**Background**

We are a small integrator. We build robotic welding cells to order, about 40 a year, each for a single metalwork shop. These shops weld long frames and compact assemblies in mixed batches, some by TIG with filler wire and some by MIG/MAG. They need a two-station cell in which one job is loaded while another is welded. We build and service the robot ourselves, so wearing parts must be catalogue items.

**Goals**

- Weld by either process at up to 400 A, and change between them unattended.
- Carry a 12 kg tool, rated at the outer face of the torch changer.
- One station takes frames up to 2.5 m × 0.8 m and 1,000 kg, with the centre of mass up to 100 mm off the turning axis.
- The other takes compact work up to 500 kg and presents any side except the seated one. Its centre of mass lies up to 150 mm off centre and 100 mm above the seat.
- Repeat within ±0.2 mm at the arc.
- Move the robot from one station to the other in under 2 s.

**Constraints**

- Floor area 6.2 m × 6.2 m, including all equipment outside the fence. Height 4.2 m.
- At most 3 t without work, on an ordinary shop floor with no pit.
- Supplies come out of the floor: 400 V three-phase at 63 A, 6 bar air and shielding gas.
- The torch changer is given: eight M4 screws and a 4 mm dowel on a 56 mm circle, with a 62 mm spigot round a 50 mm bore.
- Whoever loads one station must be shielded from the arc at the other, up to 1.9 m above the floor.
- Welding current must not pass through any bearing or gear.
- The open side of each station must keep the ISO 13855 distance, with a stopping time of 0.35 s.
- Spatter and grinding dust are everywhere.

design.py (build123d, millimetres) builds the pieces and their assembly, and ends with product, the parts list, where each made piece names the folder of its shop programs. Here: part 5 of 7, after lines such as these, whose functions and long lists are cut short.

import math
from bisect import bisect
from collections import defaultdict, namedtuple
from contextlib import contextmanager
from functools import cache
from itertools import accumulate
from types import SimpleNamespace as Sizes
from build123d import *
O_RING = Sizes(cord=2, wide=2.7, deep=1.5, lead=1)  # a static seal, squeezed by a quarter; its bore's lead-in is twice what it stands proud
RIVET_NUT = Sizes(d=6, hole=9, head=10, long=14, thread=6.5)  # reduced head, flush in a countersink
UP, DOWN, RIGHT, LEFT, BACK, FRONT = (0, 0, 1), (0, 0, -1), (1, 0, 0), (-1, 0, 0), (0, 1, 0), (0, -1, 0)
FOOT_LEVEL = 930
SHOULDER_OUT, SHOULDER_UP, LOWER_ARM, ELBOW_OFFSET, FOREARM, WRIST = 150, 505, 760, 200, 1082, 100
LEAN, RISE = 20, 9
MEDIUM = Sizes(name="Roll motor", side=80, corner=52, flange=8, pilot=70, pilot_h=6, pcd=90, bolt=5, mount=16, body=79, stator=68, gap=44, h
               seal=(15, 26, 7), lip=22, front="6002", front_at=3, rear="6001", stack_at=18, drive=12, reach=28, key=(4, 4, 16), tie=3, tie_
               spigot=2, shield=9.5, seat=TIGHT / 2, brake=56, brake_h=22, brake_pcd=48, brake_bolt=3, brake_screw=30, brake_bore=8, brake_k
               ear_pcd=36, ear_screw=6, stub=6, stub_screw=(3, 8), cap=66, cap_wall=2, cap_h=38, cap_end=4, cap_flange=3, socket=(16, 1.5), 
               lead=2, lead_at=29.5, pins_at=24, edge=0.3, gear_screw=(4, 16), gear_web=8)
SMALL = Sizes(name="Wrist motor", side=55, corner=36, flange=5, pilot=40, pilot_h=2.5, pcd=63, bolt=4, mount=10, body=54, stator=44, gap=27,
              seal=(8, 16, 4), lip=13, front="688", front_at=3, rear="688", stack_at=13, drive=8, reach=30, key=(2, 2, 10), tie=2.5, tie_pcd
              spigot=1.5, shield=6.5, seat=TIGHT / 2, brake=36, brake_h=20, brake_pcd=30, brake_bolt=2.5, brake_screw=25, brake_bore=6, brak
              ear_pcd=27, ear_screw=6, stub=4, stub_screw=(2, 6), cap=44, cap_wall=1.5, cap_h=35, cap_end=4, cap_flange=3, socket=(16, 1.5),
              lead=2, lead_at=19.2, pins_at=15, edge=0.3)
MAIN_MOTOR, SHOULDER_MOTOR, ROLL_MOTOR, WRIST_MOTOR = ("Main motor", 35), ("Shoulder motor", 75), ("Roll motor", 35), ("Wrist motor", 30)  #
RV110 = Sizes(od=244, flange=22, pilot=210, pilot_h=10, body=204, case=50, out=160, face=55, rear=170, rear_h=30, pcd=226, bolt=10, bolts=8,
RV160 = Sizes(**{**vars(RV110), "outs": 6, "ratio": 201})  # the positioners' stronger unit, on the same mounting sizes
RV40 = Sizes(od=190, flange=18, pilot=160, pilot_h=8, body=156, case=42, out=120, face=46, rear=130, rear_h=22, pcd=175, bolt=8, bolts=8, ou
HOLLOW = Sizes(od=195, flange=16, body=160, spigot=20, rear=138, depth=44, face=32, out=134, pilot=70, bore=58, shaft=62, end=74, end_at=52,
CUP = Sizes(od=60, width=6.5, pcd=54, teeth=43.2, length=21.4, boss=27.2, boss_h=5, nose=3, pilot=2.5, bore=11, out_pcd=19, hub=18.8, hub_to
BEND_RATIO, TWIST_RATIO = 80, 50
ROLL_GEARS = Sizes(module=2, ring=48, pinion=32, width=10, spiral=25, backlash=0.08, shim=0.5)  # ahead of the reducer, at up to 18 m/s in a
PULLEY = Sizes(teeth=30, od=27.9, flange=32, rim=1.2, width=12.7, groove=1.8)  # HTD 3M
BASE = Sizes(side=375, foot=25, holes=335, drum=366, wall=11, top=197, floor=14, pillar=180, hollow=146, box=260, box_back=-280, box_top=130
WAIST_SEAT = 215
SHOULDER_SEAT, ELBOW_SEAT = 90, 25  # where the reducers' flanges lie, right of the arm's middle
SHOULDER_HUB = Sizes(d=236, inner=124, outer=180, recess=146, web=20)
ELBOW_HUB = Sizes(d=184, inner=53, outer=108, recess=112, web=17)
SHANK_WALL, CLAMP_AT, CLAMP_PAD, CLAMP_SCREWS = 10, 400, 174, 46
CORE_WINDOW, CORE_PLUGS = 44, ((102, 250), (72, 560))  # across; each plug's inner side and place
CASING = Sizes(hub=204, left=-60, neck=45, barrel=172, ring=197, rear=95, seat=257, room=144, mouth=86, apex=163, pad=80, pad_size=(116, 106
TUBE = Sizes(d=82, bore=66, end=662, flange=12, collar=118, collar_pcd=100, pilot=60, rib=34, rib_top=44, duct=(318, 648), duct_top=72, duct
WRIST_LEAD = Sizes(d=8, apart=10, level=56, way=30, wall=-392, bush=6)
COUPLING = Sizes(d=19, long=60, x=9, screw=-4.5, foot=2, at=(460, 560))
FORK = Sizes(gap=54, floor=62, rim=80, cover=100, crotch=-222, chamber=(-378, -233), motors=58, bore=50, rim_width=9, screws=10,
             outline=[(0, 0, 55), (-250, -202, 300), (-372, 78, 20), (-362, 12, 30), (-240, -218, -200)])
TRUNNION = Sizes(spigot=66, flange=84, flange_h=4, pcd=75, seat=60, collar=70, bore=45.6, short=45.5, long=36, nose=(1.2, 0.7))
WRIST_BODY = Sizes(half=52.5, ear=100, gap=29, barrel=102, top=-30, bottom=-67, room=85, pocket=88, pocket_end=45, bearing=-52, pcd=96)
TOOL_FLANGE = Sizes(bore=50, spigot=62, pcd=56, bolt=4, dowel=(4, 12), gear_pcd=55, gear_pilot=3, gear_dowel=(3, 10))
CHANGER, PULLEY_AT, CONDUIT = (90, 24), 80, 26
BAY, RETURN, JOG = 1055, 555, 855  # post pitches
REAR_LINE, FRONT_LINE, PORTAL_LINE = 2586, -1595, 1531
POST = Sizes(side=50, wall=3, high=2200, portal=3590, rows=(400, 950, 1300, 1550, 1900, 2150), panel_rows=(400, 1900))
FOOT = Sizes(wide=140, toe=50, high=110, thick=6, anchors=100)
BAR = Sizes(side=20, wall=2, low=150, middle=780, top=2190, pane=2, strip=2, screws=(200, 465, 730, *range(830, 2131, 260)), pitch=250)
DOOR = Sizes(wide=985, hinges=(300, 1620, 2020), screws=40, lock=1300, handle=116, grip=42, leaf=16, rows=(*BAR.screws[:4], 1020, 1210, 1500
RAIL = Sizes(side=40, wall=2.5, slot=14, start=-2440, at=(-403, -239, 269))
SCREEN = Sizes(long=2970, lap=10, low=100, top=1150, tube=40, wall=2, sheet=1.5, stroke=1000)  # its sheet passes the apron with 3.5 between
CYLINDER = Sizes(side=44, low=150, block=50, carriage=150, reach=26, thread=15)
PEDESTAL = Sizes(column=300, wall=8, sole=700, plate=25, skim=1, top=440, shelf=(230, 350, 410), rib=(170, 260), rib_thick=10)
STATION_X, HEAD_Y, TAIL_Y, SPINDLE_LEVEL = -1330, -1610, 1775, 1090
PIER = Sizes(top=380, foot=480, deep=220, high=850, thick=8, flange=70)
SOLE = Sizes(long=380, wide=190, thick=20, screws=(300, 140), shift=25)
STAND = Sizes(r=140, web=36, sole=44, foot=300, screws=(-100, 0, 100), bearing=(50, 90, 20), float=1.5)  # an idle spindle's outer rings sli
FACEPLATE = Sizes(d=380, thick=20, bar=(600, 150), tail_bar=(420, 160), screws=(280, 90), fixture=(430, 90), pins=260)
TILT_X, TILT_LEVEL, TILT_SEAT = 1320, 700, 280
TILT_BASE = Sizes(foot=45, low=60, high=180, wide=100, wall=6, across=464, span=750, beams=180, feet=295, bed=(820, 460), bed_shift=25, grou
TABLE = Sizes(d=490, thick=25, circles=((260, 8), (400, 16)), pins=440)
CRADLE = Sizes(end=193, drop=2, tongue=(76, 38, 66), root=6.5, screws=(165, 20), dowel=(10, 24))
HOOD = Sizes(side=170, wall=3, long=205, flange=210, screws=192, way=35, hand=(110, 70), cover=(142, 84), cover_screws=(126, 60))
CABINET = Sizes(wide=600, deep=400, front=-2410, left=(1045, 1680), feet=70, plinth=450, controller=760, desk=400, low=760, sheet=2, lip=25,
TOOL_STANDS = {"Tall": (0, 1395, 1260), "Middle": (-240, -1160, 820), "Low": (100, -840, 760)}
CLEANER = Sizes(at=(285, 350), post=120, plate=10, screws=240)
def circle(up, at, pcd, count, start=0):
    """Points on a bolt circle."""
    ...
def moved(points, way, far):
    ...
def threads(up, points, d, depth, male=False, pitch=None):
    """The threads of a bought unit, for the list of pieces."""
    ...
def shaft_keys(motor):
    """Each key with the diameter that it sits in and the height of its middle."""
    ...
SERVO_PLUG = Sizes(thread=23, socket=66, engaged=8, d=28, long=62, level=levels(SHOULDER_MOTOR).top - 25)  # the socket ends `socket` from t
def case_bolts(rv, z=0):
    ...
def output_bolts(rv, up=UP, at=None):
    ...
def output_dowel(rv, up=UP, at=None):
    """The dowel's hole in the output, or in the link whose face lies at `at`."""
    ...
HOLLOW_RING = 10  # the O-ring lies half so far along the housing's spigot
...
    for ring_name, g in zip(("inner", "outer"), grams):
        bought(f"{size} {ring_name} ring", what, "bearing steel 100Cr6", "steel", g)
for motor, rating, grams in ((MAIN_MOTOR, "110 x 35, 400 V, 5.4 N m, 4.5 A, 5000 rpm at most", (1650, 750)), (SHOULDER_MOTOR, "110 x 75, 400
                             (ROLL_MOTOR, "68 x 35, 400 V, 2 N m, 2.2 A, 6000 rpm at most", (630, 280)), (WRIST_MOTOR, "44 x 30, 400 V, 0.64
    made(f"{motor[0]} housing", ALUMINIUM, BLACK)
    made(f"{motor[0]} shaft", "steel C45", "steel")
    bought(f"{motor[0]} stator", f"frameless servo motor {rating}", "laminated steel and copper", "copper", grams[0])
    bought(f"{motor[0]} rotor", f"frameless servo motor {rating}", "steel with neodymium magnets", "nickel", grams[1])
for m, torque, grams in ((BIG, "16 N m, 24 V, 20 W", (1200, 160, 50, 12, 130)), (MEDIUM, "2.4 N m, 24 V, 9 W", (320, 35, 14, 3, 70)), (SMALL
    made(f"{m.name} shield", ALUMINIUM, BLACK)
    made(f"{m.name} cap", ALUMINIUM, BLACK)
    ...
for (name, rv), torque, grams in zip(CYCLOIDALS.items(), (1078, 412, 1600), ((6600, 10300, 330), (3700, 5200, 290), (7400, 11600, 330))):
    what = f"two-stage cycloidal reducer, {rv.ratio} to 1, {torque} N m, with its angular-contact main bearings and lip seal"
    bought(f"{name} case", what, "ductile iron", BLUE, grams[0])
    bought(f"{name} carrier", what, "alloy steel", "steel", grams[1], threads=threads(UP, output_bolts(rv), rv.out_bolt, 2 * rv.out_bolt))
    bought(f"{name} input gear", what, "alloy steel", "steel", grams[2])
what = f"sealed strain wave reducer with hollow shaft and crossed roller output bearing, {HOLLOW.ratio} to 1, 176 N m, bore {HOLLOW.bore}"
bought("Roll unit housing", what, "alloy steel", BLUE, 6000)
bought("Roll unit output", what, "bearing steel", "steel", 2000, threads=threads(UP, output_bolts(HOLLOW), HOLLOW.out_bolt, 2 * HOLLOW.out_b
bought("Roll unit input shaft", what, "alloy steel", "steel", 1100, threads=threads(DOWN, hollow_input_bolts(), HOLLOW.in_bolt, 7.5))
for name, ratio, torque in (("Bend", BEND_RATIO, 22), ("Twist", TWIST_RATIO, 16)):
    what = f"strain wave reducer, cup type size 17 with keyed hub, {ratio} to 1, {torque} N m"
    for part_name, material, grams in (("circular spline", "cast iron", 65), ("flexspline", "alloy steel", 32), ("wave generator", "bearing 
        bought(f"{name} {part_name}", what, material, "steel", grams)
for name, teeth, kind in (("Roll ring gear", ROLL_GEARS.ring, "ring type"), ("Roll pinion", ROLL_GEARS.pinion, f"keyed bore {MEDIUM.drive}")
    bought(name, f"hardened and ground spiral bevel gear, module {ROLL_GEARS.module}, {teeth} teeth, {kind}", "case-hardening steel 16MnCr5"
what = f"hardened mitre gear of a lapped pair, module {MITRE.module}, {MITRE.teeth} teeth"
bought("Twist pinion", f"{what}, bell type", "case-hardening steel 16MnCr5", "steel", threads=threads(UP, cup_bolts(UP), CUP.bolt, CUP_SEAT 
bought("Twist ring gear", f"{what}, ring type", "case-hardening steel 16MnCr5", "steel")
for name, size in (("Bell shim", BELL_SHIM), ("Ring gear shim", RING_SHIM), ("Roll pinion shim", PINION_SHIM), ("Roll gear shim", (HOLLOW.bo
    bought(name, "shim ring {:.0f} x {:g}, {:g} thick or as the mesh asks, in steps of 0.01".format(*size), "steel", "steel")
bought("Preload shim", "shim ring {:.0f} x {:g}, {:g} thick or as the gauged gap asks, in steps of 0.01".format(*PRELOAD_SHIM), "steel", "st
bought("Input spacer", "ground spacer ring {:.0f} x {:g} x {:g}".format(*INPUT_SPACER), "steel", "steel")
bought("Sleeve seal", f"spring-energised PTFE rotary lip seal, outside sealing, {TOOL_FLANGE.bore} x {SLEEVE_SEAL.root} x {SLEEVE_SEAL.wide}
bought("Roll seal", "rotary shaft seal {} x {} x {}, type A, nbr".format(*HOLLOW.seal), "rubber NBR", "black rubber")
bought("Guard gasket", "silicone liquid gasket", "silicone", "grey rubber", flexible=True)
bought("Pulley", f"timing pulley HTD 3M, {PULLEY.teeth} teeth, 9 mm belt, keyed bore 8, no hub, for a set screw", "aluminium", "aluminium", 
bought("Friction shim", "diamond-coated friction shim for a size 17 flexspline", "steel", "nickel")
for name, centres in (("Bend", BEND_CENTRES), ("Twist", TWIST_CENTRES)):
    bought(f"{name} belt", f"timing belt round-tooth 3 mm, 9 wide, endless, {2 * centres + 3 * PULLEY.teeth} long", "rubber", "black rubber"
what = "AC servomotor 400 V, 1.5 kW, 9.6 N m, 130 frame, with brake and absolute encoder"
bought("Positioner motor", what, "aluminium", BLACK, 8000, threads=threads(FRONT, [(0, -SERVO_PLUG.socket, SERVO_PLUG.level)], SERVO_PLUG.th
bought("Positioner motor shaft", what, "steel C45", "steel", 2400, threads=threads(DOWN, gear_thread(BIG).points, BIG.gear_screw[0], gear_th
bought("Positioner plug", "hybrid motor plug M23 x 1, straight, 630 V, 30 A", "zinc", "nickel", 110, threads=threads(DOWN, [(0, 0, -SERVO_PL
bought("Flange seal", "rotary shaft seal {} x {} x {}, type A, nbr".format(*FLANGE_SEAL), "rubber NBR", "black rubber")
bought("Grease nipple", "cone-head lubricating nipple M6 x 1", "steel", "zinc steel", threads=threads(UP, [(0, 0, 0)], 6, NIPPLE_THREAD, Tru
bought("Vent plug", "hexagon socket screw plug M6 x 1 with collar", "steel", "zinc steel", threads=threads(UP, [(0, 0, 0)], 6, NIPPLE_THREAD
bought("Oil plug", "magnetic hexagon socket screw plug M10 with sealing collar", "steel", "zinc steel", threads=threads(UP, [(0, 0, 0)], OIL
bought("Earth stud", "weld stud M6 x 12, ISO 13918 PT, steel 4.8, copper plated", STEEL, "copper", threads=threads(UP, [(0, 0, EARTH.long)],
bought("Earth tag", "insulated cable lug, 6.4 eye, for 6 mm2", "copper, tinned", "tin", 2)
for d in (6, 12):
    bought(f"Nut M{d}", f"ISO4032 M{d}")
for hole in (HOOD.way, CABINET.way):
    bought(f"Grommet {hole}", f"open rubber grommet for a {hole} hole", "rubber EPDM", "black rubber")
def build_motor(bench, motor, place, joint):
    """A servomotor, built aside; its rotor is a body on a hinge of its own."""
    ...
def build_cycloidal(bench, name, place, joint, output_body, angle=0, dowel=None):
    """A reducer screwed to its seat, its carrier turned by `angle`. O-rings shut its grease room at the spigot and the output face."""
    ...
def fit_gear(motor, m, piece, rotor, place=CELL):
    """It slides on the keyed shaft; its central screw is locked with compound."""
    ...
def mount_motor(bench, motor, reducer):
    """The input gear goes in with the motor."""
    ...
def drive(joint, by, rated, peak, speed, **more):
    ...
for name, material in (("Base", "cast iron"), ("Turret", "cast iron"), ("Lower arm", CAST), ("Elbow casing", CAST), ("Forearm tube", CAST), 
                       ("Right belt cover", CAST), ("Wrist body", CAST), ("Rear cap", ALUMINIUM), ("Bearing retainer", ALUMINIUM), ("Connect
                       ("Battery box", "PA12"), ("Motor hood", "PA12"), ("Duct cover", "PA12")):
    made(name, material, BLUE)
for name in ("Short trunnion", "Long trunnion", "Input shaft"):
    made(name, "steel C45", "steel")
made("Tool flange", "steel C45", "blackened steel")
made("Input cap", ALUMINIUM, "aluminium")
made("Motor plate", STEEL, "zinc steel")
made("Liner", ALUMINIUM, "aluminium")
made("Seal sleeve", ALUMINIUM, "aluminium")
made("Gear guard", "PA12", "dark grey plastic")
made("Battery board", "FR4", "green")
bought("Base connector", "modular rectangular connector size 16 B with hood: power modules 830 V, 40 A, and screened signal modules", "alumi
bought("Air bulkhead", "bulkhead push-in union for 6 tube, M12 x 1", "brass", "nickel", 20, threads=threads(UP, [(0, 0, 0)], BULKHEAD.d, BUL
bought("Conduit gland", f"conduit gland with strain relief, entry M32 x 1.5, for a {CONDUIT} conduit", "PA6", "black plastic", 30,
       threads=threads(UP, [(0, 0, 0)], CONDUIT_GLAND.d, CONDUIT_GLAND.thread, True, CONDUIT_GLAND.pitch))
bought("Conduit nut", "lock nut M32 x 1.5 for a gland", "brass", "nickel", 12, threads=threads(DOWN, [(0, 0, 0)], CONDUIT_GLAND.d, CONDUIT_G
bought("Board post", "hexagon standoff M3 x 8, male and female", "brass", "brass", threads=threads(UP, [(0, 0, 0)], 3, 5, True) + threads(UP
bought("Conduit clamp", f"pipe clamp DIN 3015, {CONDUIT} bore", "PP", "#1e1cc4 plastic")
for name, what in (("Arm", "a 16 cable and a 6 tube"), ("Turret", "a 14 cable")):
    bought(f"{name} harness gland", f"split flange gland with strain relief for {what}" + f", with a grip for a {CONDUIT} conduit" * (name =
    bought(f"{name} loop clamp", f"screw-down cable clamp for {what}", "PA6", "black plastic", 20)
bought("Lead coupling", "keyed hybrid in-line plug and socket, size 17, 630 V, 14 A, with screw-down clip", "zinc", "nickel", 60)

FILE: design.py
bought("Lead bush", f"slit rubber sealing insert for a {WRIST_LEAD.way} hole and two {WRIST_LEAD.d} cables", "rubber EPDM", "black rubber")
bought("Core plug", f"rubber blanking plug for a {CORE_WINDOW} hole", "rubber EPDM", "#1e1cc4 rubber")
bought("Changer master", "torch changer, robot side, spring-locked and opened by air, with lock sensor and a swivel for both", "aluminium", "#cdbf9c paint", 420)


def build_wrist(fork):
    """The wrist body is hung in the fork and its bearings are set. The mitre gears follow through the open gap and the barrel, and the guard shuts them in last."""
    ears = fork.aside(body="wrist")
    body = ears.put("Wrist body")
    for up, _ in SIDES.values():
        ears.at(on(up)).bearing("Thin bearing", Pos(0, 0, TRUNNION.short), UP, (fork.body, None), ("wrist", body), 15)
    fork.fit(ears, BACK, 120)
    wrist, right, left = fork.at(body="wrist"), fork.at(on(RIGHT)), fork.at(on(LEFT))
    trunnion = right.put("Long trunnion")
    right.screws(TRUNNION_HOLES[0].points, UP, 4, 12)
    short = left.aside()
    short.put("Short trunnion")
    short.put("Preload shim", Pos(0, 0, WRIST_BODY.half), DOWN, 10)
    left.fit(short)
    left.screws(TRUNNION_HOLES[0].points, UP, 4, 12)
    # The bell's shim is picked by gauging from the barrel's bore to the bend bearing. The bell slides on by hand up to it, and its inner ring is bonded there.
    inward = [(-TRUNNION.long, 0, 0), (0, 0, 110)]
    fork.put("Bell shim", on(RIGHT, (TRUNNION.short - BELL_SHIM[2], 0, 0)), path=inward)
    bell = wrist.aside(on(RIGHT), "twist gear")
    pinion = bell.put("Twist pinion")
    bell.bearing("Bell bearing", Pos(0, 0, TRUNNION.long), UP, (fork.body, trunnion), ("twist gear", pinion), 15, inner_join="glue")
    wrist.fit(bell, path=inward)
    spindle = wrist.aside(body="flange")
    flange = spindle.put("Tool flange")
    spindle.bearing("Crossed roller", Pos(0, 0, CROSSED_END), UP, ("flange", flange), ("wrist", body), 20)
    spindle.put("Ring gear shim", Pos(0, 0, WRIST_BODY.bearing), travel=10)
    spindle.dowels(GEAR_DOWEL.points, UP, TOOL_FLANGE.gear_dowel, flange)
    gear = spindle.put("Twist ring gear", on(DOWN))
    spindle.screws(circle(UP, (0, 0, -MITRE_FACE), TOOL_FLANGE.gear_pcd, 6), UP, 2.5, 20)
    spindle.dowels(TOOL_DOWEL.points, DOWN, TOOL_FLANGE.dowel, flange)
    wrist.fit(spindle, DOWN)
    retainer = wrist.put("Bearing retainer", way=DOWN, travel=45)
    wrist.screws(RETAINER_HOLES[0].points, DOWN, 3, 18)
    wrist.put("Flange seal", Pos(0, 0, SEAL_AT), DOWN, 35, press=retainer)
    wrist.steps.append({"put": [wrist.copy("Guard gasket", glue=body)], "in_place": "poured"})
    guard = wrist.aside()
    guard.put("Seal sleeve", way=DOWN, travel=10, glue=guard.put("Gear guard"))
    guard.put("Sleeve seal", Pos(0, 0, GUARD.ring), DOWN, 10)
    wrist.fit(guard, UP, 105)
    wrist.screws(GUARD_SCREWS, UP, 3, 8, GUARD.gasket + GUARD.wall)
    wrist.ports(*WRIST_PORTS)
    COUPLES.append({"follows": "twist gear", "drive": "twist", "ratio": -1, "between": [pinion, gear]})


def fit_pulley(shaft, way):
    pulley = shaft.put("Pulley", way=way, travel=20)
    shaft.set_screw(PULLEY_SCREW)
    return pulley


def build_cheek(fork, side):
    """One cheek's drive: strain-wave set, input shaft, motor, belt and cover."""
    up, centres = SIDES[side]
    name, output, ratio = ("Bend", "wrist", BEND_RATIO) if side < 0 else ("Twist", "twist gear", TWIST_RATIO)
    joint, cheek = name.lower(), fork.at(on(up))
    spinning = f"{joint} input"
    seat = Pos(0, 0, TRUNNION.seat)
    cheek.put("Friction shim", Pos(0, 0, CUP_SEAT), body=output)
    cup = cheek.put(f"{name} flexspline", seat, body=output)
    cheek.screws(cup_bolts(UP), UP, CUP.bolt, 12, CUP.shim + CUP.boss_h, output)
    cheek.put(f"{name} circular spline", seat)
    core = cheek.aside(body=spinning)
    shaft = core.put("Input shaft")
    core.key(*INPUT_KEYS[0], shaft)
    wave = core.put(f"{name} wave generator", seat, press=shaft)
    core.bearing("Bearing 685", Pos(0, 0, CUP_FACE), DOWN, (spinning, shaft), (output, None), 10)
    core.put("Input spacer", Pos(0, 0, INPUT_BEARING - INPUT_SPACER[2]), travel=25)
    outer = core.bearing("Bearing 688", Pos(0, 0, INPUT_BEARING), UP, (spinning, shaft), (fork.body, None), 25)[1]
    core.put("Input spacer", Pos(0, 0, PULLEY_AT - INPUT_SPACER[2]), travel=25)
    cheek.fit(core)
    cheek.put("Input cap", travel=35, glue=outer)
    cheek.screws(INPUT_CAP_HOLES[0].points, UP, CUP.bolt, 16)
    cheek.key(*INPUT_KEYS[1], shaft, spinning)
    driven = fit_pulley(cheek.at(Pos(0, 0, PULLEY_AT), spinning), UP)
    face = (side * FORK.floor, motor_place(side), FORK.motors)
    motor = build_motor(fork, WRIST_MOTOR, on(SIDES[-side][0], face, 90 - 90 * side), joint)
    motor.bench.put("Motor plate", Rot(180, 0, 0), DOWN, 40)
    motor.bench.screws(circle(UP, (0, 0, SMALL.flange), SMALL.pcd, 4, 45), UP, SMALL.bolt, SMALL.mount)
    driver = fit_pulley(motor.bench.at(Pos(0, 0, FORK.floor - PULLEY_AT - PULLEY.width), f"{joint} rotor"), DOWN)
    fork.fit(motor.bench, up, 150)
    fork.screws(plate_screws(side, FORK.floor), up, 4, 12, MOTOR_PLATE.thick)
    belt = fork.copy(f"{name} belt", Location(Plane(origin=(side * (PULLEY_AT + PULLEY.width / 2), 0, 0), x_dir=(0, *face[1:]), z_dir=up)))
    fork.steps.append({"put": [belt], "in_place": "wound"})
    fork.put("Left belt cover" if side < 0 else "Right belt cover", way=up, travel=25)
    fork.screws(cover_screws(side, FORK.rim), up, 4, 16, COVER_SEAT)
    hinge(spinning, fork.body, spinning, fork.frame, RIGHT)
    COUPLES.append({"follows": spinning, "drive": "bend" if side < 0 else "twist gear", "ratio": -ratio, "between": [wave, cup], "unit": True})
    COUPLES.append({"follows": f"{joint} rotor", "drive": spinning, "between": [driver, driven], "belt": belt})
    return motor


def build_arm(cell):
    hinge("waist", "cell", "turret", WAIST, UP, [-180, 180])
    hinge("shoulder", "turret", "lower arm", ARM, RIGHT, [-155 - LEAN, 105 - LEAN])
    hinge("elbow", "lower arm", "casing", ELBOW, RIGHT, [-86 - RISE + LEAN, 160 - RISE + LEAN])
    hinge("roll", "casing", "forearm", HAND, BACK, [-200, 200])
    hinge("bend", "forearm", "wrist", HAND, RIGHT, [-150 + 90, 150 + 90])
    hinge("twist", "wrist", "flange", HAND, DOWN, [-455, 455])
    hinge("twist gear", "wrist", "twist gear", HAND, RIGHT)
    hinge("roll input", "casing", "roll input", HAND, BACK)

    turret = cell.aside(WAIST, "turret")
    turret.put("Turret")
    face = on(UP, (0, 0, WAIST_MOTOR), -90)
    reducer = build_cycloidal(turret, "Large cycloidal", on(DOWN, (0, 0, WAIST_SEAT)), "waist", "cell")
    base = turret.aside(body="cell")
    base.put("Base")
    base.step([base.copy(f"{which} loop clamp", on(UP, (0, 0, BASE.floor), loop.angle)) for which, loop in LOOPS.items()], UP, BASE.top)
    base.screws(LOOP_SCREWS, UP, 6, 16, BASE.floor + LOOP_CLAMP.foot, sunk=BASE.top)
    turret.fit(base, DOWN)
    turret.screws(BASE_CUTS[1].points, DOWN, RV110.out_bolt, 40, body="cell")
    cell.fit(turret, UP, 20)
    base, turret = cell.at(WAIST), cell.at(WAIST, "turret")
    base.screws(BASE_BOLTS, UP, 16, 50)
    panel = base.aside(on(FRONT, (0, BASE.box_back, BASE.window_at)))
    panel.put("Connector panel")
    for x in PANEL.sockets:
        panel.put("Base connector", Pos(x, PANEL.level, PANEL.thick), travel=20)
    panel.screws(PANEL_HOLES[0].points, UP, 4, 8, 4)
    panel.put("Air bulkhead", Pos(*PANEL.air, PANEL.thick), travel=20)
    base.fit(panel, FRONT, 20)
    base.screws(PANEL_SCREWS, FRONT, 5, 12, PANEL.thick)
    base.step([base.copy("Board post", Pos(p)) for p in BOARD_POSTS], UP, 8)
    base.put("Battery board", Pos(*BOARD.at, BASE.box_top + BOARD.stand), travel=20)
    base.screws(BOARD_POSTS, UP, 3, 6, BOARD.stand + 1.6)
    base.put("Battery box", travel=80)
    base.screws(BATTERY_SCREWS, UP, 5, 16, 6)
    waist = build_motor(turret, MAIN_MOTOR, face, "waist")
    mount_motor(turret, waist, reducer)  # its screws open into the grease room and are set in thread sealant, which isn't listed
    turret.ports(WAIST_PORTS)
    for (which, seat), holes in zip(GLAND_SEATS.items(), GLAND_THREADS):
        turret.put(f"{which} harness gland", Pos(seat), travel=20)
        turret.screws(holes.points, UP, 5, 16, DECK_GLAND.flange)

    face = on(LEFT, (SHOULDER_FACE, *SHOULDER), -90)
    reducer = build_cycloidal(turret, "Large cycloidal", on(RIGHT, (SHOULDER_SEAT, *SHOULDER)), "shoulder", "lower arm", LEAN)
    shoulder = build_motor(turret, SHOULDER_MOTOR, face, "shoulder")
    mount_motor(turret, shoulder, reducer)
    turret.ports(SHOULDER_PORTS)
    arm = cell.at(ARM, "lower arm")
    link = arm.aside()
    shank = link.put("Lower arm")
    link.step([link.copy("Core plug", on(RIGHT, (x, 0, z)), press=shank) for x, z in CORE_PLUGS], LEFT, 30)
    arm.fit(link, RIGHT, 40)
    arm.output_screws(RV110, RIGHT, (SHOULDER_SEAT + RV110.face, 0, 0), 40, SHOULDER_HUB.web)  # at 50 kN each, friction alone holds 5400 N m
    arm.put("Conduit clamp", on(RIGHT, (CLAMP_PAD, 0, CLAMP_AT)), RIGHT, 10)
    arm.screws(CLAMP_HOLES, RIGHT, 6, 50, CLAMP_HIGH)

    casing = cell.aside(ELBOW, "casing")
    casing.put("Elbow casing")
    face = on(LEFT, (ELBOW_FACE, 0, 0))
    reducer = build_cycloidal(casing, "Small cycloidal", on(RIGHT, (ELBOW_SEAT, 0, 0)), "elbow", "lower arm", LEAN - RISE)
    elbow = build_motor(casing, MAIN_MOTOR, face, "elbow")
    casing.ports(ELBOW_PORTS)
    mount_motor(casing, elbow, reducer)
    roll = build_motor(casing, ROLL_MOTOR, on(RIGHT, ROLL_PAD, 180), "roll")
    roll.bench.spigot_ring(MEDIUM.pilot, MEDIUM.pilot_h)
    # Both shims are picked from the gauged depths of the casing, the motor and the roll unit, and each gear's marked mounting distance.
    roll.bench.put("Roll pinion shim", on(DOWN, (0, 0, PINION_SHOULDER)), DOWN, MEDIUM.reach, "roll rotor")
    roll.bench.key(*shaft_keys(ROLL_MOTOR)[0], roll.shaft, "roll rotor")
    pinion = fit_gear(roll, MEDIUM, "Roll pinion", "roll rotor", Pos(0, 0, -CASING.pad))
    casing.fit(roll.bench, RIGHT, 50)
    casing.screws(motor_threads(RIGHT, ROLL_PAD, MEDIUM).points, RIGHT, MEDIUM.bolt, MEDIUM.mount, MEDIUM.flange)
    casing.step([casing.copy("Oil plug", on(LEFT, port.points[0])) for port in ROLL_PORTS], LEFT, 15)
    unit = casing.aside(on(BACK, ROLL_SEAT))
    parts = unit.step([unit.copy("Roll unit housing"), unit.copy("Roll unit output", body="forearm"), unit.copy("Roll unit input shaft", body="roll input")])
    unit.o_ring(HOLLOW.body - 2 * O_RING.deep, -HOLLOW_RING / 2, DOWN)
    unit.dowels(output_dowel(HOLLOW).points, UP, HOLLOW.dowel, parts[1], "forearm")
    unit.put("Roll gear shim", on(DOWN, (0, 0, -HOLLOW.end_at)), DOWN, 10, "roll input")
    ring_gear = unit.put("Roll ring gear", Pos(0, 0, CASING.apex - CASING.seat), DOWN, 10, "roll input")
    unit.screws(hollow_input_bolts(), DOWN, HOLLOW.in_bolt, 12, ROLL_WEB, "roll input")
    casing.fit(unit, BACK, 80)
    casing.at(on(BACK, ROLL_SEAT)).screws(case_bolts(HOLLOW), UP, HOLLOW.bolt, flange_screw(HOLLOW), HOLLOW.flange)
    COUPLES.append({"follows": "roll input", "drive": "roll", "ratio": -HOLLOW.ratio, "between": [parts[2], parts[1]], "unit": True})
    COUPLES.append({"follows": "roll rotor", "drive": "roll input", "ratio": -ROLL_GEARS.ring / ROLL_GEARS.pinion, "between": [pinion, ring_gear]})
    rear = casing.aside(on(FRONT, ROLL_REAR))
    cap = rear.put("Rear cap")
    rear.put("Liner", Pos(0, 0, LINER.seat - LINER_LENGTH), DOWN, 30, glue=cap)
    rear.spigot_ring(CASING.mouth, -REAR_CAP.start)
    casing.fit(rear, FRONT, LINER_LENGTH)
    casing.screws(CAP_SCREWS, FRONT, 5, 20, CAP_FLANGE)
    casing.at(on(BACK, ROLL_SEAT)).put("Roll seal", on(DOWN, (0, 0, HOLLOW.seal_at + HOLLOW.seal[2])), UP, 20, "forearm", press=parts[1])  # in view, over the liner's nose
    hood = casing.aside()
    hood.put("Motor hood")
    hood.put("Conduit gland", on(DOWN, HOOD_INLET), DOWN, 20)
    hood.put("Conduit nut", Pos(HOOD_INLET) * Pos(0, 0, SNOUT.floor), path=[(0, 0, SNOUT.high + 20), (-140, 0, 0)])
    casing.fit(hood, RIGHT, 140)
    casing.screws(HOOD_SCREWS, RIGHT, 5, 20, 10)
    arm.fit(casing, LEFT, 40)
    arm.output_screws(RV40, RIGHT, (ELBOW_SEAT + RV40.face, 0, LOWER_ARM), 35, ELBOW_HUB.web)

    tube = cell.at(ELBOW * on(BACK, (0, TUBE_START, ELBOW_OFFSET)), "forearm")
    tube.put("Forearm tube", travel=10)
    for p in TUBE_HOLES[0].points:
        tube.screws([p], UP, HOLLOW.out_bolt, 25, TUBE.flange)
    fork = cell.aside(HAND, "forearm")
    shell = fork.put("Fork")
    build_wrist(fork)
    bend, twist = (build_cheek(fork, side) for side in SIDES)
    fork.put("Lead bush", on(BACK, (0, WRIST_LEAD.wall, WRIST_LEAD.level)), FRONT, 40, press=shell)
    tube.fit(fork, UP, 10)
    tube.screws(COLLAR_HOLES.points, DOWN, 6, 25, TUBE.flange)
    tube.step([tube.copy("Lead coupling", on(FRONT, (0, *p[1:]), a)) for p, a in zip(COUPLING_SCREWS, (0, 180))], FRONT, 30)
    tube.screws(COUPLING_SCREWS, FRONT, 4, 10, COUPLING.foot)
    tube.put("Duct cover", way=FRONT, travel=45)
    tube.screws(DUCT_SCREWS, FRONT, 5, 30, 20)
    flange = cell.at(HAND * Pos(0, 0, -WRIST), "flange")
    master = flange.put("Changer master", way=DOWN, travel=10)
    flange.screws(circle(DOWN, (0, 0, 0), TOOL_FLANGE.pcd, 8), DOWN, TOOL_FLANGE.bolt, 16, CHANGER_WEB)

    # Rated torque is the motor's through the gearing at 80 per cent, or the reducer's where that is less. Of the 3 N m at the roll unit's input, up to 1.7 go to its own drag.
    # Bend and twist form a differential: the controller keeps the sum of their torques within the bend reducer's rating.
    # The controller's safety unit holds every axis within its range, and arm and torch within the zones that are listed with the stop circuit.
    drive("waist", waist.by, 550, 1650, 210)
    drive("shoulder", shoulder.by, 1078, 2690, 210)
    drive("elbow", elbow.by, 412, 1030, 220)
    drive("roll", roll.by, 36, 100, 435)
    drive("bend", bend.by, 22, 43, 435)
    drive("twist", twist.by, 16, 34, 700, **{"with": "bend"})
    return Sizes(waist=waist, shoulder=shoulder, elbow=elbow, roll=roll, bend=bend, twist=twist, master=master)


# ---------------------------------------------------------------- pedestal and tool stands
for name in ("Pedestal sole", "Pedestal column", "Pedestal rib", "Pedestal top", "Cleaner post", "Cleaner plate"):
    made(name, STEEL, DARK)
for name in ("Stand sole", "Stand top", *(f"{k} tool post" for k in TOOL_STANDS)):
    made(name, STEEL, BLACK)
bought("Torch nest", "parking nest for a torch changer, with presence sensor", "aluminium", GREY, 1500)
for process in ("TIG", "MIG"):
    what = f"water-cooled push-pull robot {process} torch with 42 V pull drive, collision mount and changer coupling"
    bought(f"{process} pull drive", what, "aluminium", "#c8c8c8 paint", 900)
    bought(f"{process} torch mount", what, "aluminium", "#6e6670 paint", 1500)
    bought(f"{process} torch neck", what, "brass", GREY, 800)
    bought(f"{process} gas nozzle", what, "copper", "brass", 90)

bought("Cold wire guide", PIECES["TIG torch mount"]["bought"], "brass", "brass", 80)
bought("Seam sensor", PIECES["TIG torch mount"]["bought"], "aluminium", "#c8c8c8 paint", 700)
bought("Wire cutter", "pneumatic wire cutter and torch tip gauge", "aluminium", "#c8c8c8 paint", 3500)
bought("Torch cleaner", "torch cleaning station: pneumatic reamer and anti-spatter mister", "aluminium", "#b4b4b8 paint", 7000)
bought("Spray bottle", PIECES["Torch cleaner"]["bought"], "HDPE", "white plastic", 400)
bought("Cable cleat", f"twin pipe clamp DIN 3015-3, {CLEAT.bore} bore, with cover plate", "PP", "black plastic")


def build_pedestal(cell):
    frame, p = cell.aside(), PEDESTAL
    sole = frame.put("Pedestal sole")
    column = frame.put("Pedestal column", Pos(0, 0, p.plate), weld=sole)
    for k in range(4):
        frame.put("Pedestal rib", Rot(0, 0, 90 * k) * on(FRONT, (p.column / 2, p.rib_thick / 2, p.plate)), weld=[sole, column])
    top = frame.put("Pedestal top", Pos(0, 0, FOOT_LEVEL - ARM_SEAT), weld=column)
    post = frame.put("Cleaner post", Pos(*CLEANER.at, FOOT_LEVEL + p.skim), weld=top)
    frame.put("Cleaner plate", Pos(*CLEANER.at, FOOT_LEVEL + p.skim + CLEANER.post), weld=post)
    frame.dowels(moved(BASE_DOWELS, UP, FOOT_LEVEL), UP, BASE_DOWEL, top)
    frame.earth("pedestal", on(FRONT, (90, -p.column / 2, 200), -90), column)
    cell.fit(frame)
    MOUNTED.append(sole)
    for seat in moved(CLEAT_SEATS, UP, p.plate):
        cell.put("Cable cleat", on(FRONT, seat), FRONT, 10)
        cell.screws([seat], FRONT, 8, 40, CLEAT.high)


def build_tool_stands(cell):
    """Gives the frames of the cleaner and of both parked torches."""
    cleaner, torches = cell.at(Pos(*CLEANER.at, FOOT_LEVEL + PEDESTAL.skim + CLEANER.post + CLEANER.plate)), {}
    cleaner.step([cleaner.copy("Torch cleaner"), cleaner.copy("Spray bottle")])
    cleaner.screws([(0, y * CLEANER.screws / 2, 8) for y in (-1, 1)], UP, 8, 22)
    for (name, (x, y, high)), tool, turned_by in zip(TOOL_STANDS.items(), ("TIG", "MIG", None), (PARKED, PARKED + 180, 0)):
        stand = cell.aside(Pos(x, y, 0))
        MOUNTED.append(sole := stand.put("Stand sole"))
        post = stand.put(f"{name} tool post", Pos(0, 0, TOOL_POST.plate), weld=sole)
        stand.put("Stand top", Pos(0, 0, high - TOOL_POST.plate), weld=post)
        top = stand.at(Pos(0, 0, high))
        nest = top.put("Torch nest" if tool else "Wire cutter")
        top.screws(circle(UP, (0, 0, 8), TOOL_POST.screws, 2), UP, 6, 18)
        if tool:
            torch = top.at(Pos(0, 0, NEST_TOP) * Rot(0, 0, turned_by))
            parts = [f"{tool} torch neck", f"{tool} gas nozzle", f"{tool} pull drive", *["Seam sensor", "Cold wire guide"] * (tool == "TIG")]
            torch.step([torch.copy(f"{tool} torch mount", rests=nest), *map(torch.copy, parts)])
            torches[tool] = torch.frame
        cell.fit(stand)
    return Sizes(cleaner=cleaner.frame, torches=torches)


# ---------------------------------------------------------------- positioners
for name in ("Headstock", "Tilt drive stand", "Tilt idle stand", "Cradle"):
    made(name, "cast iron", "#2f48c0 paint")
made("Tailstock", "cast iron", GREY)
made("Tilt bed", STEEL, BLUE)
for name in ("Floor duct", "Lane duct", "Branch duct", "Beam cover"):
    made(name, "steel DC01", GREY)
for name in ("Pier side", "Pier face", "Cross beam", "Long beam", "Beam cap", "Foot bar", "Shroud", "Shroud side", "Tongue"):
    made(name, STEEL, DARK)
made("Spindle spacer", STEEL, "blackened steel")
made("Insulating disc", "phenolic laminate", "brown plastic")
made("Tilt hub", "ductile iron", DARK)
for name in ("Tail bar", "Hood tube", "Hood flange", "Hood lid", "Plug cover", "Spindle"):
    made(name, STEEL, GREY)
for name in ("Table", "Faceplate", "Fixture bar", "Sole plate", "Spindle cap"):  # the first three carry the welding return, so they are plated, not painted
    made(name, STEEL, "zinc steel")
bought("Weld nut", "hexagon weld nut DIN 929 M12", STEEL, "steel", threads=threads(DOWN, [(0, 0, 0)], 12, 10))
what = "insulated welding return brush for a flat track, two sprung brushes, 500 A"
bought("Table brush", what, "copper", "copper", 800)
bought("Brush foot", what, "phenolic laminate", "brown plastic", 80)
bought("Ceramic dowel", "ground zirconia locating pin {} x {}".format(*RV160.dowel), "zirconia ceramic", "white plastic", 11)
bought("Insulating bush", f"insulating collar bush for an M12 screw, glass-epoxy, {INSULATOR.long} long", "glass-epoxy laminate", "green plastic", 3)
for name, high in (("Machine foot", TILT_BASE.foot), ("Cabinet foot", CABINET.feet)):
    bought(name, f"fixed levelling foot M12, base 70 with a fixing hole, {high} high", "steel", BLACK, 200, threads=threads(UP, [(0, 0, 17)], 12, high - 8, True))


def build_feet(bench, piece, points):
    """Levelling feet, each with its lock nut."""
    for p in points:
        foot = bench.aside(Pos(p))
        MOUNTED.append(foot.put(piece))
        foot.put("Nut M12", on(DOWN), travel=30)
        bench.fit(foot, DOWN, 20)


def build_servo_axis(stand, joint, output_body, turn_by=0, dowel=None):
    """Reducer, bought motor and hood on a stand or the cradle."""
    face = stand.at(on(DOWN, (0, 0, STAND_BACK)))
    reducer, servo = build_cycloidal(stand, "Positioner cycloidal", CELL, joint, output_body, dowel=dowel), face.aside()
    by = servo.step([servo.copy("Positioner motor", Rot(0, 0, turn_by)), servo.copy("Positioner motor shaft", body=f"{joint} rotor")])
    mount_motor(stand, Sizes(bench=servo, shaft=by[1]), reducer)
    stand.ports(STAND_PORTS)
    hood = face.aside(Rot(0, 0, turn_by))
    flange = hood.put("Hood flange")
    tube = hood.put("Hood tube", Pos(0, 0, HOOD.wall), weld=flange)
    hood.put("Hood lid", Pos(0, 0, HOOD.wall + HOOD.long), weld=tube)
    face.fit(hood, UP, HOOD.long)
    stand.screws(HOOD_BOLTS, DOWN, 6, 14, HOOD.wall)
    p = SERVO_PLUG
    face.at(Rot(0, 0, turn_by)).put("Positioner plug", on(FRONT, (0, -p.socket, p.level)), FRONT, 40)
    wall = face.at(Rot(0, 0, turn_by) * on(FRONT, (0, -HOOD.side / 2, p.level)))
    cover = wall.aside()
    cover.put(f"Grommet {HOOD.way}", Pos(0, 0, HOOD.wall), travel=10, snap=cover.put("Plug cover"))
    wall.fit(cover, UP, 45)
    wall.screws(grid(*HOOD.cover_screws), UP, 4, 8, HOOD.wall, kind="Button")
    hinge(f"{joint} rotor", stand.body, f"{joint} rotor", stand.frame)
    return Sizes(by=by, plug=(stand.body, hood.frame, (0, p.engaged - p.socket - p.long, p.level), BACK))


def fit_brush(stand):
    """Gives the place of its lead."""
    stand.step([stand.copy("Brush foot"), stand.copy("Table brush")], FRONT, 30)
    stand.screws(BRUSH.screws, UP, 6, 25, BRUSH.foot)
    return stand.body, stand.frame, BRUSH_LUG, LEFT


def fit_insulated(disc, piece, length):
    """Table or faceplate on its reducer's face."""
    disc.put("Insulating disc", travel=20)
    name, seats = disc.put(piece, travel=40), output_bolts(RV160, UP, (0, 0, BUSH_SEATS[piece]))
    disc.step([disc.copy("Insulating bush", Pos(p)) for p in seats], UP, 30)
    disc.output_screws(RV160, UP, (0, 0, BUSH_SEATS[piece]), length, INSULATOR.collar[1])
    return name


def build_idle_stand(stand, piece, body, head, place):
    """A spindle in two ball bearings, with what is welded to its head."""
    stand.put(piece)
    shaft = stand.aside(body=body)
    spindle = shaft.put("Spindle")
    head = shaft.put(head, place, weld=spindle)
    shaft.bearing("Spindle bearing", Pos(0, 0, -STAND.bearing[2]), DOWN, (body, spindle), (stand.body, None), 70)
    shaft.put("Spindle spacer", way=DOWN)
    stand.fit(shaft, UP, 70)
    stand.bearing("Spindle bearing", Pos(0, 0, STAND_BACK), DOWN, (body, spindle), (stand.body, None), 30)
    stand.put("Spindle cap", on(DOWN, (0, 0, STAND_BACK)), DOWN, 10, body)
    stand.screws([(0, 0, STAND_BACK)], DOWN, 12, 30, SPINDLE_CAP.thick, body, glue=spindle)  # thread-locking compound
    return head


def build_head_and_tail(cell):
    for y, look, driven in ((HEAD_Y, 180, True), (TAIL_Y, 0, False)):
        pier = cell.aside(Pos(STATION_X, y, 0) * Rot(0, 0, look))
        faces = [on(FRONT, (0, -PIER.deep / 2, 0)), on(FRONT, (0, PIER.deep / 2 + PIER.thick, 0))]
        face = pier.put("Pier face", faces[0])
        sides = [pier.put("Pier side", Rot(0, 0, a), BACK, weld=face) for a in (0, 180)]
        pier.step([pier.copy("Weld nut", on(DOWN, (p.X, p.Y, PIER.high - PIER.thick)), weld=sides[p.X > 0]) for p in SOLE_SCREWS], DOWN, 15)
        pier.put("Pier face", faces[1], BACK, weld=sides)
        MOUNTED.extend(sides)
        stand = pier.aside(on(FRONT, (0, STAND_BACK / 2 - SOLE.shift, SPINDLE_LEVEL)))
        if driven:
            stand.put("Headstock")
            motor = build_servo_axis(stand, "headstock", "faceplate", 180, "Ceramic dowel")
            brush, disc = fit_brush(stand), stand.at(Pos(0, 0, RV160.face), "faceplate")
            fit_insulated(disc, "Faceplate", 40)
            bar = disc.put("Fixture bar", Pos(0, 0, FACEPLATE.thick), travel=20)
            disc.screws(BAR_SCREWS, UP, 12, 40, FACEPLATE.thick)
            hinge("headstock", "cell", "faceplate", stand.frame, UP, [-180, 180])
            drive("headstock", motor.by, 1540, 3000, 40)
        else:
            build_idle_stand(stand, "Tailstock", "tail spindle", "Tail bar", Pos(0, 0, SPINDLE_HEAD))
            hinge("tailstock", "cell", "tail spindle", stand.frame)
        under = Bench(pier.frame, "cell", stand.steps)
        under.put("Sole plate", Pos(0, 0, PIER.high), DOWN, 10)
        under.screws([(x, -SOLE.shift, PIER.high) for x in STAND.screws], DOWN, 16, 45)
        pier.fit(stand, UP, 30)
        pier.screws(moved(SOLE_SCREWS, UP, PIER.high), UP, 12, 40)
        cell.fit(pier)
    return Sizes(plug=motor.plug, bar=bar, brush=brush)


def build_tilt_table(cell):
    t, frame = TILT_BASE, cell.aside(Pos(TILT_X, 0, 0))
    level = t.low + t.high / 2

    def long_beam(bench, y, **joins):
        beam = bench.put("Long beam", on(RIGHT, (-LONG_BEAM.length / 2, y, level)), **joins)
        for p in BED_SCREWS[:2]:
            bench.put("Weld nut", on(DOWN, (p.X, y, t.low + t.high - t.wall)), path=[(0, 0, -15), (p.X, 0, 0)], weld=beam)
        return beam

    beam, second = long_beam(frame, -t.beams), frame.aside()
    sides = [frame.at(Rot(0, 0, a) * on(FRONT, (t.span / 2, t.across / 2, level))) for a in (180, 0)]
    ends = [side.put("Cross beam", way=RIGHT, weld=beam) for side in sides]
    long_beam(second, t.beams, weld=ends)
    frame.fit(second, UP, t.high + 10)
    for x, end in zip((-1, 1), ends):
        frame.put("Foot bar", Pos(x * t.span / 2, 0, t.foot), DOWN, 10, weld=end)
        for way in (FRONT, BACK):
            frame.put("Beam cap", on(way, (x * t.span / 2, way[1] * t.across / 2, level)), way, 10, weld=end)
    for side in sides:
        side.put("Beam cover", on(RIGHT, COVER_MIDDLE), RIGHT, 10)
        side.screws(CROSS_BEAM_HOLES[0].points, RIGHT, 5, 10, BEAM_COVER.thick, kind="Button")
    build_feet(frame, "Machine foot", grid(t.span, 2 * t.feet, (0, 0, t.foot)))
    bed = frame.aside(Pos(0, 0, t.low + t.high))
    bed.dowels(BED_DOWELS.points, UP, CRADLE.dowel, bed.put("Tilt bed"))
    axis = TILT_LEVEL - t.low - t.high
    left = bed.aside(on(RIGHT, (-TILT_SEAT, 0, axis)))
    left.put("Tilt drive stand")
    tilt = build_servo_axis(left, "tilt", "cradle", 180)
    hub = left.at(Pos(0, 0, RV160.face), "cradle")
    casting_name = hub.put("Tilt hub", travel=20)
    hub.screws(TILT_HUB_SCREWS.points, UP, 12, 30, -HUB_SINK, sunk=HUB_SINK)
    hub.dowels(HUB_TONGUE_CUTS[2].points, BACK, CRADLE.dowel, casting_name)
    bed.fit(left, UP, 20)
    right, tongue = bed.aside(on(LEFT, (TILT_SEAT, 0, axis), 180)), Pos(0, -CRADLE.drop - TONGUE_TOP, SPINDLE_HEAD)
    bar = build_idle_stand(right, "Tilt idle stand", "cradle", "Tongue", tongue)
    right.at(tongue, "cradle").dowels(TONGUE_CUTS[2].points, BACK, CRADLE.dowel, bar)
    bed.fit(right, UP, 20)
    bed.screws([(x * STAND_LINE, y, 0) for x in (-1, 1) for y in STAND.screws], DOWN, 16, 45)
    frame.fit(bed, UP, 30)
    top = frame.at(Pos(0, 0, t.low + t.high))
    top.screws(BED_SCREWS, UP, 12, 40)
    cradle = top.aside(Pos(0, 0, axis - CRADLE.drop - STAND_BACK), "cradle")
    cradle.put("Cradle")
    table = build_servo_axis(cradle, "table", "table", dowel="Ceramic dowel")
    top.fit(cradle, UP, 420)
    cradle = Bench(cradle.frame, "cradle", frame.steps)
    cradle.screws(CRADLE_SCREWS, UP, 16, 90)
    brush = fit_brush(cradle.at(Rot(0, 0, 180)))
    disc = cradle.at(Pos(0, 0, RV160.face), "table")
    plate_name = fit_insulated(disc, "Table", 30)
    shroud = top.aside(Pos(SHROUD.x, 0, t.ground))
    back = shroud.put("Shroud")
    for y in (-1, 1):
        shroud.put("Shroud side", on(FRONT, (0, y * SHROUD.wide / 2 + SHROUD.thick * (y > 0), 0)), (0, y, 0), 10, weld=back)
    top.fit(shroud, RIGHT, 80)
    top.screws(BED_THREADS.points, UP, 6, 14, SHROUD.thick)
    cell.fit(frame)
    hinge("tilt", "cell", "cradle", left.frame, UP, [-135, 135])
    hinge("table", "cradle", "table", cradle.frame, UP, [-180, 180])
    drive("tilt", tilt.by, 1540, 3000, 45)
    drive("table", table.by, 1140, 3000, 60)
    return Sizes(tilt=tilt.plug, table=table.plug, plate=plate_name, top=disc.frame * Pos(0, 0, TABLE.thick), brush=brush)


# ---------------------------------------------------------------- fence, portals and screens
for name in ("Post", "Hinge post", "Portal post", "Post foot", "Post tie", "Rope lug", "Guide bar", "Portal beam", "Door lintel", "Front beam"):
    made(name, STEEL, YELLOW)
made("Rack bar", STEEL, "#d6d640 paint")
made("Rack shelf", STEEL, "zinc steel")
bought("Hose rail", "C-track 40 x 40 x 2.5 for cable hangers, galvanised, cut to length and punched", "steel", "#a8aabb paint")
bought("Hose hanger", f"hanger clamp for a 40 C-track, with a {HOSE.d} bore", "steel", "zinc steel", 120)
bought("Hose balancer", "spring balancer 2 to 4 kg, 2.5 m of rope, with a clamp for a 40 C-track", "aluminium", GREY, 1900)
for name in (*STRIP_ROWS, *(f"{k} rail" for k in PANELS)):
    made(name, STEEL, BLACK)
    made(f"{name} strip", STEEL, BLACK)
for name in ("Screen rail", "Screen top rail", "Screen stile", "Screen lug", "Apron rail"):
    made(name, STEEL, BLACK)
made("Guide shoe", "PA12", "black plastic")
made("Screen sheet", "steel DC01", BLACK)
for name in PANELS:
    made(f"{name} upper pane", "PC", "clear" if name == "Door" else "clear #3fae3f")
    made(f"{name} lower pane", "PC", "clear" if name == "Door" else "clear #808080")
bought("Tube plug", "square tube plug 50 x 50, wall 3", "LDPE", "#a3a32a plastic")
bought("Rivet nut", "blind rivet nut M6, small countersunk head, steel", "steel", "zinc steel", 3.4, threads=threads(DOWN, [(0, 0, -RIVET_NUT.long)], RIVET_NUT.d, RIVET_NUT.thread))
for which in TRAYS:
    bought(f"{which.capitalize()} tray", f"wire cable tray 80 x 40 with post holders, {which} run", "steel", "zinc steel")
for which in HINGE_SCREWS:
    bought(f"Hinge {which} leaf", "bolt-on gate hinge 70 x 70", "zinc", BLACK)
what = "guard lock with door switch, escape release and emergency stop, 24 V, two channels"
bought("Door lock", what, "PA6-GF30", "black plastic", 900)
bought("Lock stop button", what, "PC", "red plastic", 30)
bought("Lock tongue", "actuator tongue for a guard lock", "stainless steel 304", "steel")
bought("Door stop", "screw-on gate stop 100", "PA6", "black plastic")
bought("Door handle", "bow handle 140", "PA6-GF30", "black plastic")
bought("Light gate", "safety light grid, sender or receiver, 720 high, 24 V", "aluminium", "#c8c83c paint", 1100)
for name, finish in (("Right button box", "grey plastic"), ("Left button box", "grey plastic"), ("Stop housing", "yellow plastic"), ("Stop button", "red plastic")):
    bought(name, "operator station: emergency stop 2 NC, start, stop and reset, 24 V", "PC", finish, 200)
for name, finish in (("Socket box", "#d8d8d8 plastic"), ("Three-phase socket", "red plastic"), ("Single-phase socket", "#1e3c96 plastic")):
    bought(name, "socket combination 400 V 32 A with breakers and residual-current device", "PC", finish, 2500 if name == "Socket box" else 150)
bought("Rope pulley", f"double rope pulley {2 * ROPE.sheave} on ball bearings, for {ROPE.d} wire rope, with screw-on plate", "steel", "blackened steel", 350)
bought("Lug bush", f"flanged rubber bush with bonded steel sleeve, M8, for a {LUG.hole} hole", "rubber NR", "black rubber", 6)
what = "rodless air cylinder 40 x 1000 with guide, flow controls, spring-applied carriage lock and two-channel end sensors, 754 N at 6 bar"
bought("Cylinder barrel", what, "aluminium", "aluminium", 6500)
bought("Cylinder carriage", what, "aluminium", BLACK, 900, threads=threads(FRONT, CARRIAGE_SCREWS, 8, CYLINDER.thread))
GATES, STATIONS, POSTS = [], [], {}
HOSE_RAILS = {"MIG": (2, -1050), "TIG": (0, 750)}  # each hose's rail, and its balancer's place
ACROSS, ALONG = (0, 180), (90, 270)  # feet beside or before and behind a post


@contextmanager
def hung(bench, points, up, grip, tube=None, **how):
    """Sets rivet nuts in the posts, or in another tube; what is put meanwhile is then screwed to them."""
    post = lambda p: POSTS[min(POSTS, key=lambda at: math.dist(at, point(bench.frame, p)[:2]))]
    bench.step([bench.copy("Rivet nut", on(up, p), crimp=tube or post(p)) for p in points], path=[Vector(up) * (RIVET_NUT.long + 2), Vector(up) * 10])
    yield
    bench.screws(points, up, RIVET_NUT.d, next(n for n in (16, 18, 25, 60) if n >= grip + RIVET_NUT.long - 0.5), grip, **how)


def weld_posts(cell, places, beam=None):
    """Posts (piece, x, y, feet) with their welded feet, under one beam or each with a plug; gives the frame and its beam."""
    frame, high = cell.aside(), POST.portal if places[0][0] == "Portal post" else POST.high
    top = beam and frame.put(beam, on(RIGHT, (places[0][1] - POST.side / 2, places[0][2], high + POST.side / 2)))
    for piece, x, y, feet in places:
        at = frame.at(Pos(x, y, 0))
        post = POSTS[x, y] = at.put(piece, way=DOWN, **({"weld": top} if beam else {}))
        for a in feet:
            MOUNTED.append(at.at(Rot(0, 0, a)).put("Post foot", Pos(-POST.side / 2, 0, 0), LEFT, 10, weld=post))
    if beam:
        for (_, x, y, _), way in ((places[0], LEFT), (places[-1], RIGHT)):
            frame.put("Tube plug", on(way, (x + way[0] * POST.side / 2, y, high + POST.side / 2)), way, 15, press=top)
    else:
        at.put("Tube plug", Pos(0, 0, high), travel=15, press=post)
    return frame, top


def build_panel(cell, name, place, body="cell"):
    """A welded frame with its two panes clamped on the -y side."""
    panel, wide = cell.aside(place, body), PANELS[name]
    stile, half = "Door stile" if name == "Door" else "Stile", (wide - BAR.side) / 2
    first = panel.put(stile, Pos(-half, 0, BAR.low))
    rails = panel.step([panel.copy(f"{name} rail", on(RIGHT, (BAR.side - wide / 2, 0, z)), weld=first) for z in RAIL_LEVELS], RIGHT, 10)
    panel.put(stile, Pos(half, 0, BAR.low) * Rot(0, 0, 180 * (stile == "Stile")), RIGHT, 10, weld=rails)
    panel.step([panel.copy(f"{name} {which} pane", on(FRONT, (0, -BAR.side / 2, 0))) for which in PANES], FRONT, 10)
    y, long = -BAR.side / 2 - BAR.pane - BAR.strip / 2, rail_strip(wide)[0].length
    panel.step([*(panel.copy(f"{stile} strip", Pos(x, y, BAR.low)) for x in (-half, half)), *(panel.copy(f"{name} rail strip", Pos(-long / 2, y, z) * Rot(0, 90, 0)) for z in RAIL_LEVELS)], FRONT, 10)
    in_stiles, in_rails = ([(x, -BAR.side / 2, z) for x, z in screws] for screws in frame_screws(wide))
    if name == "Door":
        panel.screws(in_stiles, FRONT, 4, 10, GLAZING, kind="Button")
    panel.screws(in_rails + in_stiles * (name != "Door"), FRONT, SHEET_SCREW, 13, GLAZING, kind="Tapping")
    return panel


def hang_panel(cell, a, b):
    """Between two posts, with its panes on the right of the way from a to b."""
    name = next(k for k, wide in PANELS.items() if abs(wide + POST.side - math.dist(a, b)) < 1)
    place = Pos((a[0] + b[0]) / 2, (a[1] + b[1]) / 2, 0) * Rot(0, 0, math.degrees(math.atan2(b[1] - a[1], b[0] - a[0])))
    fence = cell.at(place)
    edge = lambda side: hung(fence, [(side * PANELS[name] / 2, 0, z) for z in POST.panel_rows], (-side, 0, 0), BAR.wall, sunk=BAR.side, aside=(0, 100, 0))
    with edge(-1), edge(1):
        fence.fit(build_panel(cell, name, place), FRONT, 60)
    return fence


def build_door(cell):
    face, edge = REAR_LINE + POST.side / 2, (DOOR.wide - BAR.side) / 2
    door = build_panel(cell, "Door", Pos(0, face - BAR.side / 2, 0), "door")
    door.put("Door handle", Pos(edge, BAR.side / 2, DOOR.lock), BACK, 10)
    door.screws([(edge, BAR.side / 2, z) for z in HANDLE_ROWS], BACK, 5, 16, 8, sunk=DOOR.grip)
    door.put("Lock tongue", Pos(edge, -BAR.side / 2 - GLAZING, DOOR.lock), FRONT, 10)
    door.screws([(edge, -BAR.side / 2, z) for z in TONGUE_ROWS], FRONT, 4, 10, GLAZING + 3, kind="Button")
    lock = cell.at(Pos(LINES[3], face, 0))
    with hung(lock, [(0, 0, z) for z in POST.rows[2:4]], BACK, 4):
        lock.step([lock.copy("Door lock"), lock.copy("Lock stop button", on(BACK, (0, 4, sum(POST.rows[2:4]) / 2)))], BACK, 110)  # the button is behind the post
    lintel = cell.at(Pos(DOOR_STOP.at, REAR_LINE, POST.high))
    with hung(lintel, [(x, 0, 0) for x in DOOR_STOP.screws], DOWN, 3, "Door lintel-1"):
        stop = lintel.put("Door stop", way=DOWN, travel=10)
    cell.fit(door, BACK, 60)
    pin, grip = Pos(-DOOR.wide / 2 - HINGE_GAP / 2, face + DOOR.leaf, 0), DOOR.leaf - HINGE_SINK
    for z in DOOR.hinges:
        joint = cell.at(pin * Pos(0, 0, z))
        holes = {which: [(x, -DOOR.leaf, k * DOOR.screws / 2) for k in (-1, 1)] for which, x in HINGE_SCREWS.items()}
        with hung(joint, holes["post"], BACK, grip, sunk=HINGE_SINK):
            leaves = joint.step([joint.copy("Hinge post leaf"), joint.copy("Hinge door leaf", body="door")], BACK, 10)
        joint.screws(holes["door"], BACK, 5, 16, grip, "door", sunk=HINGE_SINK)
    hinge("door", "cell", "door", pin * Pos(0, 0, DOOR.hinges[0]), UP, [0, 180])
    STOPS.extend([{"joint": "door", "at": 0, "between": ["Door rail strip-3", stop]}, {"joint": "door", "at": 180, "between": leaves[::-1]}])


def build_screen(cell, name, place):
    lane, s = cell.at(place), SCREEN
    ends = [Pos(CYLINDER_X, y * PORTAL_LINE, 0) * Rot(0, 0, 90 - 90 * y) for y in (1, -1)]
    parts = []
    for end in ends:
        with hung(lane, [(-POST.side / 2, end.position.Y, z) for z in CYLINDER_ROWS], LEFT, CYLINDER.side):
            parts.append(lane.step([lane.copy("Cylinder barrel", end), lane.copy("Cylinder carriage", end, name)], path=[(-10, 0, 0), (-60, -end.position.Y / 4, 0)]))
    screen = lane.aside(body=name)
    low = screen.put("Screen rail", on(BACK, (0, -s.long / 2, s.low + s.tube / 2)))
    stiles = screen.step([screen.copy("Screen stile", Pos(0, y * (s.long - s.tube) / 2, s.low + s.tube), weld=low) for y in (1, 0, -1)], UP, 10)
    level = s.top - s.tube / 2
    top = screen.put("Screen top rail", on(BACK, (0, -s.long / 2, level)), travel=10, weld=stiles)
    screen.put("Screen sheet", on(RIGHT, (s.tube / 2, 0, (s.low + s.top) / 2)), RIGHT, 10, weld=[low, top])
    face = PORTAL_LINE - CARRIAGE_FACE - LUG.pad
    for y, stile, end in ((1, stiles[0], ends[0]), (-1, stiles[2], ends[1])):
        lug = screen.put("Screen lug", on(FRONT, (CYLINDER_X, y * face + LUG.thick * (y < 0), 0)), LEFT, 10, weld=stile)
        for way, far in ((BACK, LUG.pad), (FRONT, LUG.pad + LUG.thick)):
            screen.at(end).step([screen.at(end).copy("Lug bush", on(way, p), press=lug) for p in moved(CARRIAGE_SCREWS, FRONT, far)], way, 10)
    with hung(screen, [(-s.tube / 2, y, level) for y in PULLEY_SCREWS], LEFT, 3, top):
        screen.step([screen.copy("Rope pulley", on(LEFT, (-s.tube / 2, y * (ROPE.y - ROPE.sheave), level), 90 - 90 * y)) for y in (-1, 1)], LEFT, 10)
    for way, turned_by in ((BACK, 180), (FRONT, 0)):
        screen.put("Guide shoe", on(way, (0, way[1] * s.long / 2, s.low + s.tube / 2), turned_by), way, SHOE.plug + 15, glue=low)
    lane.fit(screen, path=[(0, 0, s.stroke + s.tube + 5), (100, 0, 0)])
    for y, end in zip((1, -1), ends):
        lane.at(end, name).screws(CARRIAGE_SCREWS, FRONT, 8, 25, LUG.thick + 2 * LUG.pad, aside=(-150 * y, -200, 0))
    for y, out in zip((-1, 1), ROPE.planes):
        x, eye, middle, along, (foot, head) = -s.tube / 2 - out, -(POST.side + ROPE.lug[2]) / 2, ROPE.y - ROPE.sheave, (0, -y, 0), ROPE.lugs
        cable(ROPE.d, ("cell", place, (eye, y * ROPE.y, head - ROPE.lug[1] / 2), DOWN), (name, place, (x, y * ROPE.y, level), DOWN), (name, place, (x, y * middle, level - ROPE.sheave), along),
              (name, place, (x, -y * middle, level + ROPE.sheave), along), (name, place, (x, -y * ROPE.y, level), DOWN), ("cell", place, (eye, -y * ROPE.y, foot + 160), DOWN), finish="steel")
        cable(10, *(("cell", place, (eye, -y * ROPE.y, foot + z), DOWN) for z in (160, ROPE.lug[1] / 2)), finish="zinc steel")  # its rigging screw
    apron = lane.aside(Pos(POST.side / 2, 0, 0))
    sheet = apron.put("Screen sheet", on(RIGHT, (s.tube, 0, (s.low + s.top) / 2)))
    rails = [("Screen rail", s.long, s.top - s.tube / 2), *(("Apron rail", APRON_RAIL.length, z) for z in APRON_ROWS)]
    apron.step([apron.copy(piece, on(BACK, (s.tube / 2, -long / 2, z)), weld=sheet) for piece, long, z in rails], LEFT, 10)
    with hung(lane, [(POST.side / 2, y * PORTAL_LINE, z) for y in (-1, 1) for z in APRON_ROWS], RIGHT, s.wall, sunk=s.tube, aside=(20, 0, 0)):
        lane.fit(apron, path=[(10, 0, 0), (0, 0, 2300)])
    JOINTS.append({"name": name, "type": "slide", "on": "cell", "moves": name, "at": point(place, (0, 0, CARRIAGE_LOW)), "axis": list(UP), "range": [0, s.stroke]})
    STOPS.extend({"joint": name, "at": at, "between": parts[0][::-1]} for at in (0, s.stroke))
    drive(name, parts[0], 1500, 1500, 300)

def build_frames(cell):
    """Posts, door frame and both portals, with the hose rails."""
    x, rear, front, left = LINES, REAR_LINE, FRONT_LINE, LEFT_LINE
    for post in ((x[0], rear, ALONG), (x[1], rear, ACROSS), (x[4], rear, ACROSS), (x[5], rear, ALONG), (x[0], rear - RETURN, ALONG), (x[5], rear - RETURN, ALONG), (x[5], front, ALONG),
                 (x[5], front + RETURN, ALONG), (x[0], left, ALONG), (x[0], left + RETURN, ALONG), (x[1], left, ACROSS), (x[2], left, ACROSS)):
        cell.fit(weld_posts(cell, [("Post", *post)])[0])
    cell.fit(weld_posts(cell, [("Hinge post", x[2], rear, ACROSS), ("Post", x[3], rear, ACROSS)], "Door lintel")[0])
    fence = weld_posts(cell, [("Post", x[2], front, (90,)), ("Post", x[3], front, (90,)), ("Post", x[4], front, ACROSS)], "Front beam")[0]
    portals = {y: weld_posts(cell, [("Portal post", u, y, feet) for u in x[2:4]], "Portal beam") for y, feet in ((-PORTAL_LINE, (270,)), (PORTAL_LINE, ALONG))}
    for y, (portal, _) in portals.items():
        for u, inward in ((x[2], RIGHT), (x[3], LEFT)):
            eyes = [(u + inward[0] * POST.side / 2, math.copysign(ROPE.y, y), z) for z in ROPE.lugs]
            portal.step([portal.copy("Rope lug", on(inward, p, 180 * (y < 0)), weld=POSTS[u, y]) for p in eyes], inward, 10)
            portal.put("Guide bar", Pos(u, y - math.copysign((POST.side + GUIDE_BAR.high) / 2, y), FOOT.high), FRONT if y > 0 else BACK, 10, weld=POSTS[u, y])
    fence.step([fence.copy("Post tie", Pos(u, (front - PORTAL_LINE) / 2, z), weld=[POSTS[u, front], POSTS[u, -PORTAL_LINE]]) for u in x[2:4] for z in TIE_ROWS], BACK, 10)
    fence.fit(portals[-PORTAL_LINE][0], BACK)
    fence.earth("fence", on(FRONT, (x[4], front - POST.side / 2, 300), -90), POSTS[x[4], front])
    cell.fit(fence)
    cell.fit(portals[PORTAL_LINE][0])
    under = lambda y: hung(cell, [(at, y, POST.portal) for at in RAIL.at], DOWN, RAIL.wall, portals[y][1], aside=(0, 0, -40))
    with under(-PORTAL_LINE), under(PORTAL_LINE):
        rails = cell.step([cell.copy("Hose rail", Pos(at, 0, POST.portal)) for at in RAIL.at], DOWN, 10)
    for k, balancer in HOSE_RAILS.values():  # they slide in from the rail's front end
        for y, piece in sorted([(balancer, "Hose balancer"), *((y, "Hose hanger") for y in HOSE.hangers)], reverse=True):
            cell.put(piece, Pos(RAIL.at[k], y, POST.portal), FRONT, y - RAIL.start + 20, clamp=rails[k])
